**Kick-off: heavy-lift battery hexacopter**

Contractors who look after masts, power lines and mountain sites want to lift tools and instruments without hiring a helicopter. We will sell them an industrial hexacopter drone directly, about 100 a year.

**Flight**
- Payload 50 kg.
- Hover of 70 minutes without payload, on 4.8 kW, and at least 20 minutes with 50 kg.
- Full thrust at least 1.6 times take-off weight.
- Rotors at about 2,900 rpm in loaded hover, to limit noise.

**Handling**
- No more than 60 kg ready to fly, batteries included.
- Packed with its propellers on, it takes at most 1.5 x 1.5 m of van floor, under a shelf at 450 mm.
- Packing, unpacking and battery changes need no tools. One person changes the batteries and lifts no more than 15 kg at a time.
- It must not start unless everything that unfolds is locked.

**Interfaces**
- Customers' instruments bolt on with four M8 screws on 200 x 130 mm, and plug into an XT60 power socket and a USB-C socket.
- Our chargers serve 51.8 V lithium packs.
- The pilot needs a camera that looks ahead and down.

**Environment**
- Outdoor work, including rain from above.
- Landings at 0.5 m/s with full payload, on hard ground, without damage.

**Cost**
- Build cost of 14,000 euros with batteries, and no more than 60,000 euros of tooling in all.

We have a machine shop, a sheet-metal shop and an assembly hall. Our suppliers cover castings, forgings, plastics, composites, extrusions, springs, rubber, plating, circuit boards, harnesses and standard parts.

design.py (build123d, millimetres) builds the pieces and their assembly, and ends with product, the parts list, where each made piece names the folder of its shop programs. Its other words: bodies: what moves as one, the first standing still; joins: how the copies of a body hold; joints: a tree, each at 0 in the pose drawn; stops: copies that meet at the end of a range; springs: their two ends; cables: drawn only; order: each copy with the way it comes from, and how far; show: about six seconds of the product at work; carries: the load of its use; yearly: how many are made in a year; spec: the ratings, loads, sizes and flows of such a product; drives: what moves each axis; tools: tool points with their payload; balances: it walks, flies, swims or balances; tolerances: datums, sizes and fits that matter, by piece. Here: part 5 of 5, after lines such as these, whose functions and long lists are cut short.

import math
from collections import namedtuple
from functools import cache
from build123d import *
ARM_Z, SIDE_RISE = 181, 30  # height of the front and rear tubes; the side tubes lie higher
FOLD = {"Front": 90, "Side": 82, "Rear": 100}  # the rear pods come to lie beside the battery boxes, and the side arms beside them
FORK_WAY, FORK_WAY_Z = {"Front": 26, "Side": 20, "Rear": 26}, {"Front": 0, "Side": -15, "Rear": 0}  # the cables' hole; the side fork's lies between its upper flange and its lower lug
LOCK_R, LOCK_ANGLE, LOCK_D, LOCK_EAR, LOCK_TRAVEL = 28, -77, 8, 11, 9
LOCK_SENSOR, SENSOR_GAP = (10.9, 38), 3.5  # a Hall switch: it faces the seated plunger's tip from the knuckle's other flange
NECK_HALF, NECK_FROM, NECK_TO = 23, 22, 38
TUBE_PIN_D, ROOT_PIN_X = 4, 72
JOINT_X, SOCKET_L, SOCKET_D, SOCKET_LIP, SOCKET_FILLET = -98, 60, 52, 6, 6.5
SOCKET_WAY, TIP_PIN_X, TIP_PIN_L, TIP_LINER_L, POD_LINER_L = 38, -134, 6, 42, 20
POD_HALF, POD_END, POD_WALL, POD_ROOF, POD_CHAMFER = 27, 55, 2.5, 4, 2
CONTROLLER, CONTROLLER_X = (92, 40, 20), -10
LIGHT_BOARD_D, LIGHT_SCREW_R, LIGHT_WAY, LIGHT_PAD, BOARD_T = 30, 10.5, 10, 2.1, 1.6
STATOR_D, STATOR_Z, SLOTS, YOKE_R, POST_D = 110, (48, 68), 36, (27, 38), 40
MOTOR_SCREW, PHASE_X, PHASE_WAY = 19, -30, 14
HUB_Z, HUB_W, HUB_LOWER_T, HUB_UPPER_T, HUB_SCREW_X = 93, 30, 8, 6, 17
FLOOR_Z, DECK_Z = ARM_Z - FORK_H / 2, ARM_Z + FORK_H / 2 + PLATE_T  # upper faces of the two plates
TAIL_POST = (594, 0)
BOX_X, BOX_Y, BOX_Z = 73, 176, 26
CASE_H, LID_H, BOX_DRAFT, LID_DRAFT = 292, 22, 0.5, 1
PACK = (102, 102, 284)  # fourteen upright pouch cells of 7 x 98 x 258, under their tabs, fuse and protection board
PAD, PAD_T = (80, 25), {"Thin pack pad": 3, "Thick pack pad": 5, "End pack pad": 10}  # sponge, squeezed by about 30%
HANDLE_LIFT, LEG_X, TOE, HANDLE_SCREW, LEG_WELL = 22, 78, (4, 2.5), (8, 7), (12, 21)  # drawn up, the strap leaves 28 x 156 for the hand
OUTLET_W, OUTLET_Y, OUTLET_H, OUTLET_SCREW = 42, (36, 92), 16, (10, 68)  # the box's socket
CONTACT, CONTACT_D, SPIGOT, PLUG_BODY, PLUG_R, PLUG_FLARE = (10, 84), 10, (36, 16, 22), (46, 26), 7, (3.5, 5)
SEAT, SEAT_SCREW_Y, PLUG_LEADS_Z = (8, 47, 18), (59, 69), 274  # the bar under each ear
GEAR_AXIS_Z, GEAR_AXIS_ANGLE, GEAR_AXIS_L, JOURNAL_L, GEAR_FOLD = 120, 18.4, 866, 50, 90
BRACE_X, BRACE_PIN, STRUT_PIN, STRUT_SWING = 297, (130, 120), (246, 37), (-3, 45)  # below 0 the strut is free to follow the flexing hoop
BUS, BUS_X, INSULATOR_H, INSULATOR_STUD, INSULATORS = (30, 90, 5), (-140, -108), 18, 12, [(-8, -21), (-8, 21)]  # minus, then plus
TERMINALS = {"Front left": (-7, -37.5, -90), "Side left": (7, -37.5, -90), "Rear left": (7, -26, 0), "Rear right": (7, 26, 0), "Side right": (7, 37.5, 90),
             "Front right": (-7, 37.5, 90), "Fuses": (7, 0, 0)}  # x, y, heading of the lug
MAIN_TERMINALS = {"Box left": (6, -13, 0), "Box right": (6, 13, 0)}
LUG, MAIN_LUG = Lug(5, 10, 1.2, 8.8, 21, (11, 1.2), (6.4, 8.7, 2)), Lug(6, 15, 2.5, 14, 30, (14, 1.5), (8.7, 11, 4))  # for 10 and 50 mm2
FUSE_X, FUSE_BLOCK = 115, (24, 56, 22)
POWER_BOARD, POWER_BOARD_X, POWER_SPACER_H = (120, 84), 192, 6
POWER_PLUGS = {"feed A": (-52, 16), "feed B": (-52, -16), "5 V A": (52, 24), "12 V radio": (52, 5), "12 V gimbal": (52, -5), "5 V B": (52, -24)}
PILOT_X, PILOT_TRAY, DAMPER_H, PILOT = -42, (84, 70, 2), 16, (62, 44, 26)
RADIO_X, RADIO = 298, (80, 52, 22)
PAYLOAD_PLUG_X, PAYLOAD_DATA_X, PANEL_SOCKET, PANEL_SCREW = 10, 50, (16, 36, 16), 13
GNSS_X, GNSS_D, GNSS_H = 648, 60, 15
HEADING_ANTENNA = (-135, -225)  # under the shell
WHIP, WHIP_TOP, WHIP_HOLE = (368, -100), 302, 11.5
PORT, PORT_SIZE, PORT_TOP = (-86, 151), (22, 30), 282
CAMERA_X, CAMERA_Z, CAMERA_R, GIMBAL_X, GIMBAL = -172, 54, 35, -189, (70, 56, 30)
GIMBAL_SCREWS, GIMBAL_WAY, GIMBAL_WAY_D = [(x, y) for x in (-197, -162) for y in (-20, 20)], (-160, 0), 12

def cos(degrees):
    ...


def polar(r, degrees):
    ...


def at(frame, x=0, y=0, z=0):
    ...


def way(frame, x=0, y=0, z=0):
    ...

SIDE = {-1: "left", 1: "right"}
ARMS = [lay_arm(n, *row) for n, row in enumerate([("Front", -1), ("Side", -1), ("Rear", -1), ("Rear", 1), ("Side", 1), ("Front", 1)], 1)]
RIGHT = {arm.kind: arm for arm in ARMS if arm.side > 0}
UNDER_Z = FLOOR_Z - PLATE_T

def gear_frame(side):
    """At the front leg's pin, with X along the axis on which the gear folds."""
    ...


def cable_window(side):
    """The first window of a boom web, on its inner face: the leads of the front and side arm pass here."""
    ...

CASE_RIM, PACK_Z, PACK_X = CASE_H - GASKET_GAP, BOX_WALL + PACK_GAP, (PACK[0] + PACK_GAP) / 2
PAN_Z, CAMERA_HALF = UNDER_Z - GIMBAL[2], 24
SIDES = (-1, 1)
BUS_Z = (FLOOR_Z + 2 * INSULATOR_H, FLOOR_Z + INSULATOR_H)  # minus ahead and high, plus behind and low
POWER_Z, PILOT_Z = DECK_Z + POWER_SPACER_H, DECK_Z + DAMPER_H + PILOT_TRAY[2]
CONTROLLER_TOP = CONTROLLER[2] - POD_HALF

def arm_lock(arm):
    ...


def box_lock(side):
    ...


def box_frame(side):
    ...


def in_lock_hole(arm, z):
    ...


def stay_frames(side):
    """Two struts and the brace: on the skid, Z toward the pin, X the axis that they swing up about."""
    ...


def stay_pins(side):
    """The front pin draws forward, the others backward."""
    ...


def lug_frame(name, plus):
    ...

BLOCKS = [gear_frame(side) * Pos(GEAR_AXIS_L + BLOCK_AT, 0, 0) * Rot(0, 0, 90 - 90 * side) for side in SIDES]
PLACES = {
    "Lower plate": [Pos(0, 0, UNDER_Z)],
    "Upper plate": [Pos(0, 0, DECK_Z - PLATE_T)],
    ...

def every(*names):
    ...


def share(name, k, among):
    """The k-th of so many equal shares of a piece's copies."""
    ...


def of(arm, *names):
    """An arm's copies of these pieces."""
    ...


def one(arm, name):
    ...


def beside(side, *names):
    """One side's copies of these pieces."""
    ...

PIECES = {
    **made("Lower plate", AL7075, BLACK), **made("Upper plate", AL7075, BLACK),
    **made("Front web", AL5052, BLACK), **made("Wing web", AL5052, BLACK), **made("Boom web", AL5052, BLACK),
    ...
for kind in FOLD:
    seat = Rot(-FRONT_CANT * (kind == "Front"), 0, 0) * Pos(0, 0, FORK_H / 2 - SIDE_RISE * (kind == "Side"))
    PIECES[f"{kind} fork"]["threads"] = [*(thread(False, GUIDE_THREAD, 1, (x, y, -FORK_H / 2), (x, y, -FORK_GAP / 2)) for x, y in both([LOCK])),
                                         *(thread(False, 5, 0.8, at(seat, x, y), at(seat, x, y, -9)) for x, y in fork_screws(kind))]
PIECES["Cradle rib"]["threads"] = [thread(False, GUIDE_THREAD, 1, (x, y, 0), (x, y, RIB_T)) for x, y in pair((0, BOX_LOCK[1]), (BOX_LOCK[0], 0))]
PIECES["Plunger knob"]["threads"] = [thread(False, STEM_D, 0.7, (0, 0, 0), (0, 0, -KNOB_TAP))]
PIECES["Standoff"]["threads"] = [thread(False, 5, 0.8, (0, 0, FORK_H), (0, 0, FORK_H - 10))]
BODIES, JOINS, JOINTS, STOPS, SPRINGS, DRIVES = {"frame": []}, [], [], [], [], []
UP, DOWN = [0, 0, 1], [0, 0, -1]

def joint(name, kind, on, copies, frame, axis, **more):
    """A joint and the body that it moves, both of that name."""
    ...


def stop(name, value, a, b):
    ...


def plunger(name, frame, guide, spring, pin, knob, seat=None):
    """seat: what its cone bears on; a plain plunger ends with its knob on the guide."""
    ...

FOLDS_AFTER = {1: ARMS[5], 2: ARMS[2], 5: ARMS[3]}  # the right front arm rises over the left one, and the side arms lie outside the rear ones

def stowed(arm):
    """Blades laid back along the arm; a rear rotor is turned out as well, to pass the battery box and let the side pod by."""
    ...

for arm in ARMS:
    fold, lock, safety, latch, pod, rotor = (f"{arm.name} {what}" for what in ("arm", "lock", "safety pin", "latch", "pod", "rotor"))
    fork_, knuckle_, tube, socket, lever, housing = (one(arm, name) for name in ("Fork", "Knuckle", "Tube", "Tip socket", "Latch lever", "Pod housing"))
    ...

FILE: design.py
for side in SIDES:
    gear, box, box_lock_ = (f"{SIDE[side]} {what}" for what in ("gear", "battery", "battery lock"))
    tees, eyes, pins, struts, couplers = beside(side, "Strut tee", "Brace tee"), *(beside(side, name) for name in ("Tube eye", "Lock pin", "Strut", "Skid coupler"))
    skid, front_leg, rear_leg, brace, case = beside(side, "Skid", "Front leg", "Rear leg", "Brace", "Battery case")
    drawn = {f"{SIDE[side]} pin {k}": 60 for k in (1, 2, 3)}
    for name, pin, frame, seat in zip(drawn, pins, stay_pins(side), ["Cradle rib-1", *eyes[1:]]):
        joint(name, "slide", "frame", [pin], frame, UP, range=[0, drawn[name]], comes_out=True)
        stop(name, 0, pin, seat)
    # folded with the aircraft on trestles; down, all three pins hold it, and up, the friction of the journal block, which is drawn slack
    joint(gear, "hinge", "frame", [skid, front_leg, rear_leg, brace, *couplers, tees[2], *eyes[2:], *beside(side, "Tee dowel", "Splice dowel", "Brace bush", "Rubber foot", "Leg plug")], gear_frame(side),
          (side, 0, 0), range=[0, GEAR_FOLD], after={**drawn, **{f"{SIDE[side]} strut {k}": STRUT_SWING[1] for k in (1, 2)}}, holds_by=[pins[2], eyes[2]])
    for value in (0, GEAR_FOLD):
        stop(gear, value, eyes[3], *beside(side, "Gear bracket"))
    for k in (0, 1):
        name, dowels = f"{SIDE[side]} strut {k + 1}", beside(side, "Strut foot dowel", "Strut eye dowel")[k::2]
        joint(name, "hinge", gear, [tees[k], struts[k], eyes[k], *dowels], stay_frames(side)[k], (1, 0, 0), range=list(STRUT_SWING), after=drawn, holds_by=[pins[k], eyes[k]])
        for value in STRUT_SWING:
            stop(name, value, tees[k], beside(side, "Tee dowel")[k])
        JOINS += [[copy, seat, "press"] for copy, seat in zip(dowels, (struts[k], eyes[k]))]
    JOINS += [[tube, end, "glue"] for tube, *ends in zip([*struts, brace], tees, eyes) for end in ends] + [[copy, skid, "press"] for copy in beside(side, "Tee dowel")]
    JOINS += [[a, b, "glue"] for a, b in ((front_leg, eyes[3]), (front_leg, couplers[0]), (skid, couplers[0]), (skid, couplers[1]), (rear_leg, couplers[1]))]
    JOINS += [[*beside(side, "Brace bush"), seat, "glue"] for seat in (rear_leg, tees[2])]
    JOINS += [[copy, leg, "glue"] for copy, leg in zip(beside(side, "Rubber foot", "Leg plug"), (front_leg, rear_leg, rear_leg))]
    JOINS += [[copy, couplers[k // 2], "press"] for k, copy in enumerate(beside(side, "Splice dowel"))]
    plunger(box_lock_, box_lock(side), *beside(side, "Plunger guide", "Plunger spring", "Box plunger", "Plunger knob"))
    # the hand lowers a box onto its tray, and the plunger then holds it there
    joint(box, "slide", "frame", beside(side, "Battery case", "Battery pack", "Lid bar", "Case screw", "Battery lid", "Lid screw", "Handle base", "Handle screw", "Battery socket", "Socket screw",
                                        "Lock cup", "Lid gasket", "Lid vent", *PAD_T),
          box_frame(side), UP, range=[0, 336], after={box_lock_: LOCK_TRAVEL}, comes_out=True, holds_by="hand")
    stop(box, 0, case, *beside(side, "Battery tray"))
    JOINS += [[copy, case, "glue"] for copy in beside(side, "Lock cup", "Lid gasket")]
    JOINS += [[*beside(side, seal, seat), "glue"] for seal, seat in (("Plug seal", "Battery plug"), ("Rail seal", "Top rail"), ("Lid vent", "Battery lid"))]
    JOINS += [[copy, *beside(side, "Busbar"), "press"] for copy in beside(side, "Terminal nut", "Main terminal nut")]
    strap, base, _ = beside(side, "Handle", "Handle base")
    joint(f"{SIDE[side]} handle", "slide", box, [strap], PLACES["Handle"][side > 0], UP, range=[0, HANDLE_LIFT], holds_by=[strap, base])
    for value in (0, HANDLE_LIFT):
        stop(JOINTS[-1]["name"], value, strap, base)

joint("camera pan", "hinge", "frame", ["Gimbal yoke-1"], Pos(CAMERA_X, 0, PAN_Z), UP, range=[-150, 150])
joint("camera tilt", "hinge", "camera pan", ["Camera-1"], Pos(CAMERA_X, 0, CAMERA_Z), (0, -1, 0), range=[-20, 90])
DRIVES += [{"joint": name, "by": by, "rated": 0.1, "peak": 0.3, "speed": 90, "brake": False}
           for name, by in (("camera pan", every("Gimbal base", "Gimbal yoke")), ("camera tilt", every("Gimbal yoke", "Camera")))]
JOINS += [[copy, "Payload board-1", "press"] for copy in every("Payload nut")] + [["Window edge strip-1", "Upper plate-1", "glue"]]
JOINS += [[copy, pack, "glue"] for k, pack in enumerate(every("Battery pack")) for name in PAD_T for copy in share(name, k, 4)]
JOINS += [[seal, seat, "glue"] for seal, seat in zip(every("Port seal", "Whip seal"), every("Arming switch", "Service socket", "Whip antenna"))]
JOINS += [["Flight controller-1", "Flight controller tray-1", "glue"]]  # by adhesive tape
JOINS += [["Gimbal cable bush-1", "Lower plate-1", "glue"], *([*beside(side, "Web cable bush", "Boom web"), "glue"] for side in SIDES)]


def put(copies, direction=UP, travel=40, **more):
    return {"put": [copies] if isinstance(copies, str) else copies, "from": direction, "travel": travel, **more}


def group(name, first, steps, direction, travel, **more):
    """Built aside, then put in as one."""
    return [{"group": name, "steps": [{"put": [first]}, *steps]}, put(f"@{name}", direction, travel, **more)]


def head_on(name, travel, k=0, among=1):
    """Each copy, or each of a share, along its own Z."""
    frames = dict(zip(every(name), PLACES[name]))
    return [put(copy, way(frames[copy], z=1), travel) for copy in share(name, k, among)]


def boom_steps(side):
    return group(f"{SIDE[side]} boom web", *beside(side, "Boom web"), [put(beside(side, "Rib hanger"), way(cable_window(side), z=-1), 10), *head_on("Hanger rivet", 10, side > 0, 2)], UP, 80)


def pack_steps(k):
    return group(f"pack {k + 1}", f"Battery pack-{k + 1}", [step for name in PAD_T for step in head_on(name, 5, k, 4)], UP, 296)


def fork_steps(arm):
    up, out = Vector(way(arm.hinge, z=1)), Vector(way(arm.hinge, x=1))
    bushes = [{"put": [copy], "path": [list(up * -12 * k), list(out * 40)]} for copy, k in zip(of(arm, "Hinge bush"), (1, -1))]
    return group(f"{arm.name} fork", one(arm, "Fork"), [*bushes, put(of(arm, "Stop dowel"), list(up), 20), put(of(arm, "Liner"), list(-out), 40),
                                                        put(of(arm, "Lower fork dowel"), DOWN, 15)], UP, 60)


def plunger_steps(name, frame, guide, spring, pin, knob, *magnets):
    ahead, back = way(frame, z=1), way(frame, z=-1)
    return group(name, guide, [put(spring, ahead), put(pin, ahead, 50), put(knob, back, 10), *(put(magnet, ahead, 10) for magnet in magnets)], back, 25)


def motor_steps(arm):
    outer, inner = of(arm, "Bearing outer ring"), of(arm, "Bearing inner ring")
    bell = group(f"{arm.name} bell", one(arm, "Bell cap"), [put(of(arm, "Motor shaft"), UP, 75), put(of(arm, "Shim"), DOWN, 60), put([outer[1], inner[1]], DOWN, 60),
                                                            put(of(arm, "Magnet ring"), DOWN, 60)], UP, 70)
    steps = [put([outer[0], inner[0]], DOWN, 15), put(of(arm, "Wave spring"), UP, 15), put(of(arm, "Stator")), *bell,
             put(of(arm, "Thrust washer"), DOWN, 10), put(of(arm, "Thrust screw with thread lock"), DOWN, 20)]
    return group(f"{arm.name} motor", one(arm, "Stator carrier"), steps, UP, 30)


def pod_steps(arm):
    out = way(arm.pod, x=1)
    cover = group(f"{arm.name} controller", one(arm, "Finned cover"), [put(of(arm, "Speed controller"), UP, 10)], DOWN, 45)
    light = [put(of(arm, name), out, 30) for name in ("Light board", "Light screw", "Lens", "Lens screw")]
    steps = [put(of(arm, "Pod liner"), way(arm.pod, x=-1), 35), *motor_steps(arm),
             put(of(arm, "Motor screw with thread lock", "Phase cable bush"), DOWN, 70), *light, *cover, put(of(arm, "Cover screw with thread lock"), DOWN, 25)]
    return group(f"{arm.name} pod", one(arm, "Pod housing"), steps, out, 30)


def arm_steps(arm):
    out, across, up = way(arm.pod, x=1), way(arm.pod, y=1), way(arm.hinge, z=1)
    back, down = way(arm.pod, y=-1), way(arm.hinge, z=-1)
    steps = [put(of(arm, "Knuckle"), way(arm.pod, x=-1), 70), put(of(arm, "Lock bush"), down, 15), put(of(arm, "Lock sensor"), up, 45), put(of(arm, "Root dowel"), up, 50), put(of(arm, "Tip socket"), out, 65),
             *(put(copy, side, 15) for copy, side in zip(of(arm, "Tip dowel"), (back, across))), put(of(arm, "Tip liner"), out, 55), *pod_steps(arm),
             put(of(arm, "Pod hinge dowel"), UP, 55), *head_on("Drag screw", 12, arm.n - 1, 6), put(of(arm, "Latch spring"), UP, 15), put(of(arm, "Latch lever"), UP, 25),
             put(of(arm, "Latch dowel"), across, 40), put(of(arm, "Safety pin"), back, 40)]
    swing = {"at": at(arm.hinge), "axis": up, "angle": 30 * arm.turn}
    return [*group(f"{arm.name} arm", one(arm, "Tube"), steps, way(arm.hinge, *polar(1, 30 * arm.turn)), 90, turn=swing), put(of(arm, "Hinge pin"), up, 90),
            *(put(of(arm, name), down, 18) for name in ("Hinge washer", "Hinge disc spring", "Hinge nut")),
            *plunger_steps(f"{arm.name} plunger", arm_lock(arm), *of(arm, "Plunger guide", "Plunger spring", "Plunger", "Plunger knob", "Lock magnet"))]


def propeller_steps(arm):
    steps = [put(of(arm, name), UP, 45) for name in ("Lower blade washer", "Blade", "Upper blade washer", "Upper hub", "Blade bolt")]
    return [*group(f"{arm.name} propeller", one(arm, "Lower hub"), [*steps, put(of(arm, "Blade nut"), DOWN, 15)], UP, 20), put(of(arm, "Hub screw with thread lock"), UP, 45)]


def gear_steps(side):
    tees, eyes, couplers, frames, axis = beside(side, "Strut tee", "Brace tee"), beside(side, "Tube eye"), beside(side, "Skid coupler"), stay_frames(side), way(gear_frame(side), x=1)
    stays = [step for tube, eye, frame in zip(beside(side, "Strut", "Brace"), eyes, frames) for step in (put(tube, way(frame, z=1)), put(eye, way(frame, z=1), 25))]
    steps = [put(tees[0], [-1, 0, 0], 90), put(tees[1], [1, 0, 0], 100), put(beside(side, "Tee dowel"), DOWN, 30), put(couplers[0], [-1, 0, 0], 30), put(couplers[1], [1, 0, 0], 30),
             put(beside(side, "Front leg"), [-1, 0, 0], 30), put(eyes[3], UP, 25), *group(f"{SIDE[side]} rear leg", *beside(side, "Rear leg"), [put(copy, [-1, 0, 0], 70) for copy in (*beside(side, "Brace bush"), tees[2])], [1, 0, 0], 30),
             put(beside(side, "Splice dowel"), [0, side, 0], 25), put(beside(side, "Rubber foot"), DOWN, 20),
             *stays, put(beside(side, "Strut foot dowel", "Strut eye dowel"), way(frames[0], y=1), 30), put(beside(side, "Journal block"), axis), put(beside(side, "Friction screw"), way(BLOCKS[side > 0], y=1), 30), put(beside(side, "Leg plug"), axis, 15)]
    return [*group(f"{SIDE[side]} gear", *beside(side, "Skid"), steps, DOWN, 140), put(beside(side, "Gear pin"), way(gear_frame(side), x=-1), 22), put(beside(side, "Gear clip"), DOWN, 20),
            *(put(pin, way(frame, z=1), 31) for pin, frame in zip(beside(side, "Lock pin"), stay_pins(side)))]


def box_steps(side):
    lid = group(f"{SIDE[side]} lid", *beside(side, "Battery lid"), [put(beside(side, "Handle", "Handle base", "Lid vent"), UP, 25), put(beside(side, "Handle screw", "Battery socket"), DOWN, 35),
                                                                    put(beside(side, "Socket screw"), UP, 25)], UP, 30)
    screws = [put(beside(side, "Case screw")[2 * k:2 * k + 2], way(box_frame(side), x=end), 15) for k, end in enumerate(SIDES)]
    cups = [{"put": [cup], "path": [[15 * v for v in way(box_frame(side), x=-end)], [0, 0, CASE_H]]} for cup, end in zip(beside(side, "Lock cup"), SIDES)]
    packs = [step for k in (0, 1) for step in pack_steps(2 * (side > 0) + k)]
    steps = [*cups, *packs, put(beside(side, "Lid bar"), UP, 15), *screws, put(beside(side, "Lid gasket"), UP, 10), *lid, put(beside(side, "Lid screw"), UP, 45)]
    return [*group(f"{SIDE[side]} box", *beside(side, "Battery case"), steps, UP, 336),
            *plunger_steps(f"{SIDE[side]} box plunger", box_lock(side), *beside(side, "Plunger guide", "Plunger spring", "Box plunger", "Plunger knob"))]


def lug_steps(plus):
    """Through the deck's window, once the arms hang and their leads are drawn in."""
    lugs = {}
    for piece, terminals in (("Cable lug", TERMINALS), ("Main lug", MAIN_TERMINALS)):
        for copy, (_, _, turn) in zip(share(piece, plus, 2), terminals.values()):
            lugs.setdefault(turn, []).append(copy)
    lift = BUS_Z[0] + INSULATOR_STUD + 2 - BUS_Z[plus] - BUS[2]
    return [*({"put": copies, "path": [[0, 0, lift], [*polar(-25 * (plus or turn != 0) - 1, turn), 0], [0, 0, 60]]} for turn, copies in lugs.items()),
            *(put(share(f"Terminal {what}", plus, 2) + share(f"Main terminal {what}", plus, 2), UP, 80) for what in ("washer", "screw"))]


def rib_steps(k):
    inward = [1 - 2 * k, 0, 0]
    return group(f"rib {k + 1}", f"Cradle rib-{k + 1}", [put(share(name, k, 2), inward, 20) for name in ("Box key", "Key screw with thread lock")], DOWN, 20)


DECK_STEPS = [put(every("Deck standoff", "Rail post", "Plug seat", "Damper", "Board spacer", "Radio", "Fuse block", "Whip antenna", "Arming switch", "Service socket", "Window edge strip"), UP, 10),
              put(every("Deck post screw with thread lock", "Deck unit screw"), DOWN, 15), put(every("Flight controller tray"), UP, 120), put(every("Damper screw"), UP, 120),
              put(every("Flight controller"), UP, 120)]
ORDER = [
    {"put": every("Lower plate")},
    *(step for arm in ARMS if arm.kind == "Front" for step in fork_steps(arm)),
    put(every("Front web"), [1, 0, 0], 60),
    *head_on("Back tongue screw with thread lock", 30),
    *(step for arm in ARMS if arm.kind != "Front" for step in fork_steps(arm)),
    *(step for side in SIDES for step in boom_steps(side)),
    *(put(beside(side, "Wing web"), way(cable_window(side), x=1), 40) for side in SIDES),
    *head_on("Flank tongue screw with thread lock", 20),
    *head_on("Tab rivet", 10),
    put(every("Lower rivet"), DOWN, 10),
    *(put(beside(side, "Web cable bush"), way(cable_window(side), z=-1), 8) for side in SIDES),
    put(every("Standoff", "Payload power socket", "Payload data socket", "Tall insulator") + share("Insulator", 0, 2), UP, 80),
    put(every("Left gear bracket", "Right gear bracket", "Brace bridge"), DOWN, 20),
    *rib_steps(0),
    *rib_steps(1),
    put(every("Lower plate screw with thread lock", "Bracket screw", "Floor unit screw"), DOWN, 50),
    put(every("Gimbal base", "Gimbal yoke", "Camera"), DOWN, 20),
    put(every("Gimbal screw", "Gimbal cable bush", "Rib screw with thread lock", "Hanger screw with thread lock"), UP, 80),
    put(every("Battery tray"), DOWN, 120),
    {"group": "payload board", "steps": [{"put": every("Payload board")}, put(every("Payload nut"), UP, 10)]},
    {"put": ["@payload board"], "path": [[0, 0, -20], [280, 0, 0]]},
    put(every("Tray screw with thread lock", "Payload screw with thread lock"), DOWN, 25),
    *(step for side in SIDES for step in gear_steps(side)),
    put(every("Block screw"), UP, 80),
    *(step for k, side in enumerate(SIDES) for step in group(f"busbar {k + 1}", *beside(side, "Busbar"), [put(beside(side, "Terminal nut", "Main terminal nut"), DOWN, 10)], UP, 80)),
    put(share("Busbar nut", 0, 2), UP, 80),
    *group("deck", "Upper plate-1", DECK_STEPS, UP, 60),
    put(every("Upper plate screw with thread lock", "Shell post", "Upper fork dowel", "Upper rivet"), UP, 60),
    put(every("Satellite antenna", "Power board"), UP, 20),
    put(every("Board nut"), UP, 20),
    put(every("Antenna screw"), DOWN, 90),
    *(put(every(name), UP, 70) for name in ("Battery plug", "Plug grommet", "Plug sleeve", "Plug screw", "Top rail", "Rail screw")),
    put(every("Plug seal", "Rail seal", "Port seal", "Whip seal"), UP, 90),
    *(step for arm in ARMS for step in arm_steps(arm)),
    *lug_steps(1),
    *lug_steps(0),
    *(put(copies, UP, 60) for copies in (share("Insulator", 1, 2), every("Bus cover"), share("Busbar nut", 1, 2))),
    put(every("Shell"), UP, 170),
    put(every("Shell sleeve"), UP, 60),
    put(every("Shell screw"), UP, 60),
    *(step for arm in ARMS for step in propeller_steps(arm)),
    *(step for side in SIDES for step in box_steps(side)),
]

# Supply rails:
#   51.8 V, 275 A in loaded hover, 900 A peak: four packs in parallel, two to a box -> 25 mm2 leads -> socket and plug (450 A peak each) -> 50 mm2 leads -> the two busbars.
#     Each pack has its own fuse and output switch. It precharges the bus, and joins it only when its volts match and its box's enable loop is closed.
#     That loop runs through one pole of the arming switch, its own plug, and a link in the other box's socket: with either box out, both plugs are dead.
#     While the flight controller reports "armed", or the pack gives over 10 A, it stays on whatever the loop does: no switch, pin or lead can cut the supply in flight.
#   51.8 V, 46 A (150 A peak) to each speed controller: 10 mm2 leads through its arm; three 6 mm2 phases go on to the stator, and 12 V, 90 mA to the tip light and the arm's lock sensor
#   51.8 V, 6 A by 10 mm2 leads to the fuse block, and from there by three separate twin leads:
#     feed A (3 A fuse) to one half of the power board: 5 V A to the flight controller, 12 V to the radio (converters of 1 A)
#     feed B (3 A fuse) to its other half: 5 V B to the flight controller's second input, 12 V to the gimbal
#     5 A (7 A fuse) to the payload
# The flight controller drives each speed controller by a signal lead. It reads the packs (CAN: cell volts, current, temperature), the radio, and both satellite receivers, which give the heading.
# Each speed controller reports its lock sensor by that lead: the aircraft arms only with all six plungers seated. The camera's video goes to the radio by an Ethernet lead.
# On the ground the arming and stop switch turns the packs off, and with them the drives; in the air the remote's stop cuts the motors' signals.
# The 12 V leads are yellow and have JST VH plugs, which do not fit the XH outlets of the 5 V leads.
# Braided sleeves, ties, the plugs on the leads' ends and the boards' conformal coat are not drawn
CABLES = []
RED, JET, GREY, YELLOW, BLUE = "red rubber", "black rubber", "grey rubber", "yellow rubber", "blue rubber"
AHEAD, ASTERN = [-1, 0, 0], [1, 0, 0]
PILOT_FRONT, PILOT_BACK, BOARD_TOP = PILOT_X - PILOT[0] / 2, PILOT_X + PILOT[0] / 2, POWER_Z + BOARD_T
OVER_BOARD = DECK_Z + 44  # leads pass over the power board and its plugs at this height
SLACK_R, SLACK_PITCH, SLACK_TURNS, SLACK_GAP = 11, 85, 3, 35  # just behind each tip liner the leads lie in a coil, which the folding pod draws out, and which draws them back


def cable(d, finish, *points):
    """Each point: where, heading, and its body if that is not the frame."""
    CABLES.append({"d": d, "finish": finish, "through": [[(*body, "frame")[0], list(where), list(Vector(heading).normalized())] for where, heading, *body in points]})


def on(body, frame, where, heading):
    return at(frame, *where), way(frame, *heading), body


def lug_end(name, plus):
    lug = MAIN_LUG if name in MAIN_TERMINALS else LUG
    return on("frame", lug_frame(name, plus), (lug.end, 0, lug.barrel / 2), (1, 0, 0))


def at_board(plug, y=0):
    """A lead's end in a plug of the power board."""
    return (POWER_BOARD_X + POWER_PLUGS[plug][0], POWER_PLUGS[plug][1] + y, BOARD_TOP), UP


def to_pilot(y, z):
    return (PILOT_BACK, y, PILOT_Z + z), AHEAD


def slack(arm, u, v):
    """From the fold's side of the tube round to it again, and on into the tip liner."""
    t, rise, mouth = arm.turn, SLACK_PITCH / (2 * math.pi), arm.length + JOINT_X - TIP_LINER_L
    y, z = t * (u + SLACK_R), 1.3 * v
    yield on(f"{arm.name} arm", arm.root, (mouth - SLACK_GAP - SLACK_PITCH * (SLACK_TURNS + 0.4), y - 2 * t, v + 8), (1, 0, 0))
    for k in range(4 * SLACK_TURNS + 1):
        yield on(f"{arm.name} arm", arm.root * Rot(-90 * t * k, 0, 0), (mouth - SLACK_GAP + SLACK_PITCH * (k / 4 - SLACK_TURNS), y, z), (rise, t * z, -t * y))
    yield on(f"{arm.name} arm", arm.root, (mouth + 12, t * (v + 4), -u - 6), (1, 0, 0))


def to_controller(arm, u, v):
    return [*slack(arm, u, v), on(f"{arm.name} pod", arm.pod, (CONTROLLER_X - CONTROLLER[0] / 2, 2 * arm.turn * v, CONTROLLER_TOP - 5 - u), (1, 0, 0))]


def through_fork(arm, u, v):
    """In a side fork the power leads lie side by side with the signal lead on top, and then twist upright."""
    t = arm.turn
    if arm.kind != "Side":
        return [on("frame", arm.hinge, (-47, t * (u + 2.5), v), (1, 0.3 * t, 0))]
    return [(at(arm.hinge * Pos(x, t * y, z) * Rot(twist * t, 0, 0), 0, 1.1 * t * u, v), way(arm.hinge, 1, out * t, up))
            for x, y, z, twist, out, up in ((-47, 0, FORK_WAY_Z["Side"] + 2, 90, 0.1, 0), (-8, 11.5, -7, 45, 0.12, 0.2))]


def arm_run(arm, u, v):
    """One lead of an arm's bundle, u toward the fold's side and v up: beside the hinge pin, beside the root dowel, through the liners."""
    s, t, fold, (wx, wy, _) = arm.side, arm.turn, f"{arm.name} arm", at(cable_window(1))
    inboard = {"Front": [(wx - 7, wy, ARM_Z + 2, 90), (-146, 200, ARM_Z, 90), (-142, 314, ARM_Z, 90)], "Side": [(wx + 7, wy, ARM_Z + 2, 90), (-116, 220, ARM_Z + SIDE_RISE + FORK_WAY_Z["Side"], 90)],
               "Rear": [(300, 13, ARM_Z, 0), (565, 12, ARM_Z, 0)]}
    return [*(on("frame", Pos(x, s * y, z) * Rot(0, 0, s * turn), (0, t * u, v * (2 if y == wy else 1)), (1, 0, 0)) for x, y, z, turn in inboard[arm.kind]),
            *through_fork(arm, u, v), on(fold, arm.hinge, (34, t * (u + 6), v), (1, -0.22 * t, 0)),
            on(fold, arm.hinge, (ROOT_PIN_X + 20, t * (u + 7.5), v), (1, 0, 0)), *to_controller(arm, u, v)]


for arm in ARMS:
    s, pod, terminal = arm.side, f"{arm.name} pod", arm.name.capitalize()
    for plus, colour in ((1, RED), (0, JET)):
        cable(6.5, colour, lug_end(terminal, plus), *arm_run(arm, 0, 3.5 - 7 * plus))
    if arm.kind == "Rear":
        start = [((PILOT_BACK, 7 * s, PILOT_Z + 5), ASTERN), ((48, 8 * s, DECK_Z - 1), (1, 0, -0.8)), ((150, 17 * s, ARM_Z + 14), (1, 0, -0.1))]
    else:
        x, y = (-1.5, 8) if arm.kind == "Front" else (2, 15)
        start = [((PILOT_FRONT, y * s, PILOT_Z + 8), AHEAD), ((BUS_X[0] - 22 + x, (y + 8) * s, DECK_Z), (0, 0.4 * s, -1)), ((BUS_X[0] - 23 + x, 44 * s, DECK_Z - 14), (0, s, -0.3)),
                 ((-150 + 3 * x, 66 * s, DECK_Z - 20), (0.6, s, -0.3))]
    cable(3.5, GREY, *start, *arm_run(arm, 4.2, 0))
    fold, t = f"{arm.name} arm", arm.turn
    cable(2, GREY, on(fold, in_lock_hole(arm, 6), (0, t * LOCK_SENSOR[0] / 2, 0), (0.1, t, 0)), on(fold, arm.hinge, (NECK_FROM + 6, -8 * t, 6), (1, 0.1 * t, 0)),
          on(fold, arm.hinge, (ROOT_PIN_X + 20, -7 * t, 6), (1, 0, 0)), *to_controller(arm, -3, 0))
    for k in range(3):
        x, y = polar(3, 120 * k)
        cable(5, JET, *(on(pod, arm.pod, (PHASE_X + x, y, z), UP) for z in (CONTROLLER_TOP, STATOR_Z[0])))
    for y, colour in ((-LIGHT_PAD, RED), (LIGHT_PAD, JET)):
        cable(1.6, colour, on(pod, arm.pod, (28, y, CONTROLLER_TOP), UP), on(pod, arm.pod, (37, y, 1), ASTERN), on(pod, arm.pod, (POD_END, y, 0), ASTERN))

for s in SIDES:
    box, plug_y = f"{SIDE[s]} battery", s * (BOX_Y - CONTACT[1] - PLUG_BODY[1] / 2)
    for plus, colour in ((1, RED), (0, JET)):
        x, (lug, _, _) = BOX_X + CONTACT[0] * (1 - 2 * plus), lug_end(f"Box {SIDE[s]}", plus)
        cable(12.5, colour, ((x, plug_y, PLUG_LEADS_Z), (0, -s, 0)), ((x - 10, 21 * s, DECK_Z - 1), (-0.45, -0.2 * s, -0.9)), ((x - 85, lug[1], lug[2]), AHEAD), (lug, AHEAD))
        for end in SIDES:
            y = OUTLET_Y[0] + 4.5 + 9.3 * plus
            cable(9, colour, on(box, box_frame(s), (90 * end, y, PACK_Z + PACK[2]), (-0.9 * end, 0, 0.4)), on(box, box_frame(s), (OUTLET_W / 2 * end, y, CASE_H + OUTLET_H / 2), (-end, 0, 0)))
    for end in SIDES:
        cable(3, GREY, on(box, box_frame(s), (46 * end, 45, PACK_Z + PACK[2]), UP), on(box, box_frame(s), (OUTLET_W / 2 * end, 45, CASE_H + OUTLET_H - 2), (-end, 0, 0)))
    cable(3, GREY, ((BOX_X, plug_y, PLUG_LEADS_Z + 10), (0, -s, 0)), ((50, 34 * s, DECK_Z + 60), (-0.7, -0.6 * s, -0.2)), to_pilot(14 * s, 20))
    cable(3.5, GREY, ((PORT[0], s * (PORT[1] - PORT_SIZE[1] / 2), DECK_Z + 14), (0, -s, 0)), ((PILOT_X - 18, s * PILOT[1] / 2, PILOT_Z + 12), (0, -s, 0)))
    # the enable loops, from a pole of the switch to each plug
    cable(3, RED, ((PORT[0] + 6 - 2 * s, PORT_SIZE[1] / 2 - PORT[1], DECK_Z + 28), (0, 1, 0)), ((-50, -76 + 4 * s, DECK_Z + 36), (1, 0.3, 0.2)),
          *[((28, 0, DECK_Z + 58), (0.1, 1, 0)), ((30, 60, DECK_Z + 58), (0.1, 1, 0))] * (s > 0), ((BOX_X - PLUG_BODY[0] / 2, plug_y + 7 * s, PLUG_LEADS_Z - 5), ASTERN))
    cable(6.5, RED if s > 0 else JET, lug_end("Fuses", s > 0), ((10, 3.3 * s, BUS_Z[s > 0] + BUS[2] + 4), ASTERN), ((68, 4 * s, DECK_Z - 4), (0.7, 0, 0.7)),
          ((FUSE_X - FUSE_BLOCK[0] / 2, 4 * s, DECK_Z + 11), ASTERN))
    feed = at_board("feed A" if s > 0 else "feed B")[0]
    cable(4, RED, ((FUSE_X - 4, feed[1], DECK_Z + FUSE_BLOCK[2]), UP), (((FUSE_X - 4 + feed[0]) / 2, feed[1], OVER_BOARD - 6), ASTERN), (feed, DOWN))
cable(3, RED, *(((BOX_X + CONTACT[0], s * (BOX_Y - CONTACT[1] - PLUG_BODY[1] / 2), PLUG_LEADS_Z + 17), (0, 1, 0)) for s in SIDES))  # each loop goes on to the other box's link
cable(5, RED, ((FUSE_X - FUSE_BLOCK[0] / 2, -13, DECK_Z + 16), AHEAD), ((84, -13, DECK_Z - 4), (-0.1, 0, -1)), ((62, -34, FLOOR_Z + 12), (-1, -0.5, -0.3)), ((28, -38, FLOOR_Z + 9), AHEAD),
      ((PAYLOAD_PLUG_X, -PANEL_SOCKET[1] / 2, FLOOR_Z + 9), (0, 1, 0)))
for plug, v in (("5 V A", 12), ("5 V B", -12)):
    x, y, _ = at_board(plug)[0]
    cable(3.5, JET, at_board(plug), ((x - 26, y, OVER_BOARD), AHEAD), ((80, v, OVER_BOARD), AHEAD), to_pilot(v, 12))
x, y, _ = at_board("12 V radio")[0]
cable(3.5, YELLOW, at_board("12 V radio"), ((x + 22, y, OVER_BOARD - 4), ASTERN), ((x + 42, y, DECK_Z + RADIO[2]), DOWN))
x, y, _ = at_board("12 V gimbal")[0]
cable(3.5, YELLOW, at_board("12 V gimbal"), ((x - 26, y - 4, OVER_BOARD - 4), AHEAD), ((116, -30, OVER_BOARD - 4), AHEAD), ((92, -30, DECK_Z), DOWN), ((50, -48, FLOOR_Z + 18), AHEAD),
      ((-60, -16, FLOOR_Z + 7), (-1, 0.3, 0)), ((BUS_X[1], -4, FLOOR_Z + 7), AHEAD), ((BUS_X[0] - 4, -3, FLOOR_Z + 13), AHEAD), ((GIMBAL_WAY[0] + 1, -2.3, UNDER_Z), DOWN))
cable(3.5, GREY, ((PILOT_FRONT, 0, PILOT_Z + 18), AHEAD), ((BUS_X[0] - 19, 2, DECK_Z), DOWN), ((GIMBAL_WAY[0] + 1, 2.3, UNDER_Z), DOWN))
cable(4, BLUE, ((GIMBAL_WAY[0] - 2.5, 0, UNDER_Z), UP), ((BUS_X[0] - 24, -2, DECK_Z), UP), ((PILOT_FRONT, -4, OVER_BOARD + 20), ASTERN), ((RADIO_X - 70, -2, OVER_BOARD + 18), ASTERN),
      ((RADIO_X + 10, -8, DECK_Z + RADIO[2]), DOWN))
cable(3.5, GREY, ((PAYLOAD_DATA_X, PANEL_SOCKET[1] / 2, FLOOR_Z + 9), (0, 1, 0)), ((50, 37, ARM_Z - 2), UP), ((42, 31, DECK_Z + 2), (-0.2, -0.2, 1)), to_pilot(15, 5))
cable(3.5, GREY, ((RADIO_X - 25, -15, DECK_Z + RADIO[2]), UP), ((RADIO_X - 50, -15, OVER_BOARD), AHEAD), ((80, -8, OVER_BOARD), AHEAD), to_pilot(-6, 12))
cable(2.5, JET, ((RADIO_X + RADIO[0] / 2, -15, DECK_Z + 8), ASTERN), ((WHIP[0], WHIP[1] + 4.5, DECK_Z + 8), (0, -1, 0)))
cable(3.5, GREY, ((GNSS_X - GNSS_D / 2 * cos(30), GNSS_D / 4, DECK_Z + 6), (-1, 0.4, -0.1)), ((TAIL_POST[0] - 20, 20, DECK_Z + 4), AHEAD), ((RADIO_X + 30, 14, DECK_Z + 32), (-1, 0, 0.2)),
      ((RADIO_X - 60, 14, OVER_BOARD + 4), AHEAD), ((80, 0, OVER_BOARD + 4), AHEAD), to_pilot(0, 20))
cable(3.5, GREY, ((HEADING_ANTENNA[0], HEADING_ANTENNA[1] + GNSS_D / 2, DECK_Z + 6), (0, 1, 0)), ((-124, -66, DECK_Z + 10), (0.1, 1, 0.1)), ((PILOT_FRONT, -19, PILOT_Z + 16), ASTERN))


def spun(turns):
    return {f"{arm.name} rotor": 360 * turns * arm.spin for arm in ARMS}


def unlocked(*arms):
    return {**{f"{arm.name} lock": LOCK_TRAVEL for arm in arms}, **{name: value + spun(5).get(name, 0) for arm in arms for name, value in stowed(arm).items()}}


FIRST, SECOND = list(FOLDS_AFTER.values()), [arm for arm in ARMS if arm.n in FOLDS_AFTER]
SHOW = [
    {"light": True, "move": {"camera pan": 80, "camera tilt": 60, **spun(1)}, "seconds": 1.2},
    {"move": {"camera pan": -80, **spun(4)}, "seconds": 1.5, "steady": True},
    {"move": {"camera pan": 0, "camera tilt": 0, **spun(5)}, "seconds": 0.8},
    *(step for arms in (FIRST, SECOND) for step in ({"move": unlocked(*arms), "seconds": 0.5}, {"move": {f"{arm.name} arm": FOLD[arm.kind] for arm in arms}, "seconds": 0.9})),
    {"move": {f"{arm.name} lock": 0 for arm in ARMS}, "seconds": 0.3},
]

product = {
    "name": "Industrial hexacopter drone",
    "yearly": 100,
    "pieces": PIECES,
    "bodies": BODIES,
    "joins": JOINS,
    "joints": JOINTS,
    "stops": STOPS,
    "springs": SPRINGS,
    "drives": DRIVES,
    "tools": [{"on": "Payload board-1", "at": at(PLACES["Payload board"][0]), "payload_kg": 50}],
    "balances": True,
    "cables": CABLES,
    "tolerances": {"together": [[plate, f"{kind} fork"] for plate in ("Lower plate", "Upper plate") for kind in FOLD]
                   + [["Skid coupler", tube] for tube in ("Skid", "Front leg", "Left rear leg", "Right rear leg")]},
    "order": ORDER,
    "show": SHOW,
    "carries": [{"on": ["Payload board-1"], "newtons": 490}],
    "spec": {"grams": 50600, "size": [None, None, 350], "volts": 51.8, "watts": 4800, "run_hours": 70 / 60, "use": "aircraft, outdoor", "rpm": 2900,
             "loads": [{"on": one(arm, "Lower hub"), "newtons": 340, "way": UP, "at": at(arm.pod, z=HUB_Z)} for arm in (*ARMS[:3], RIGHT["Front"])]},
}
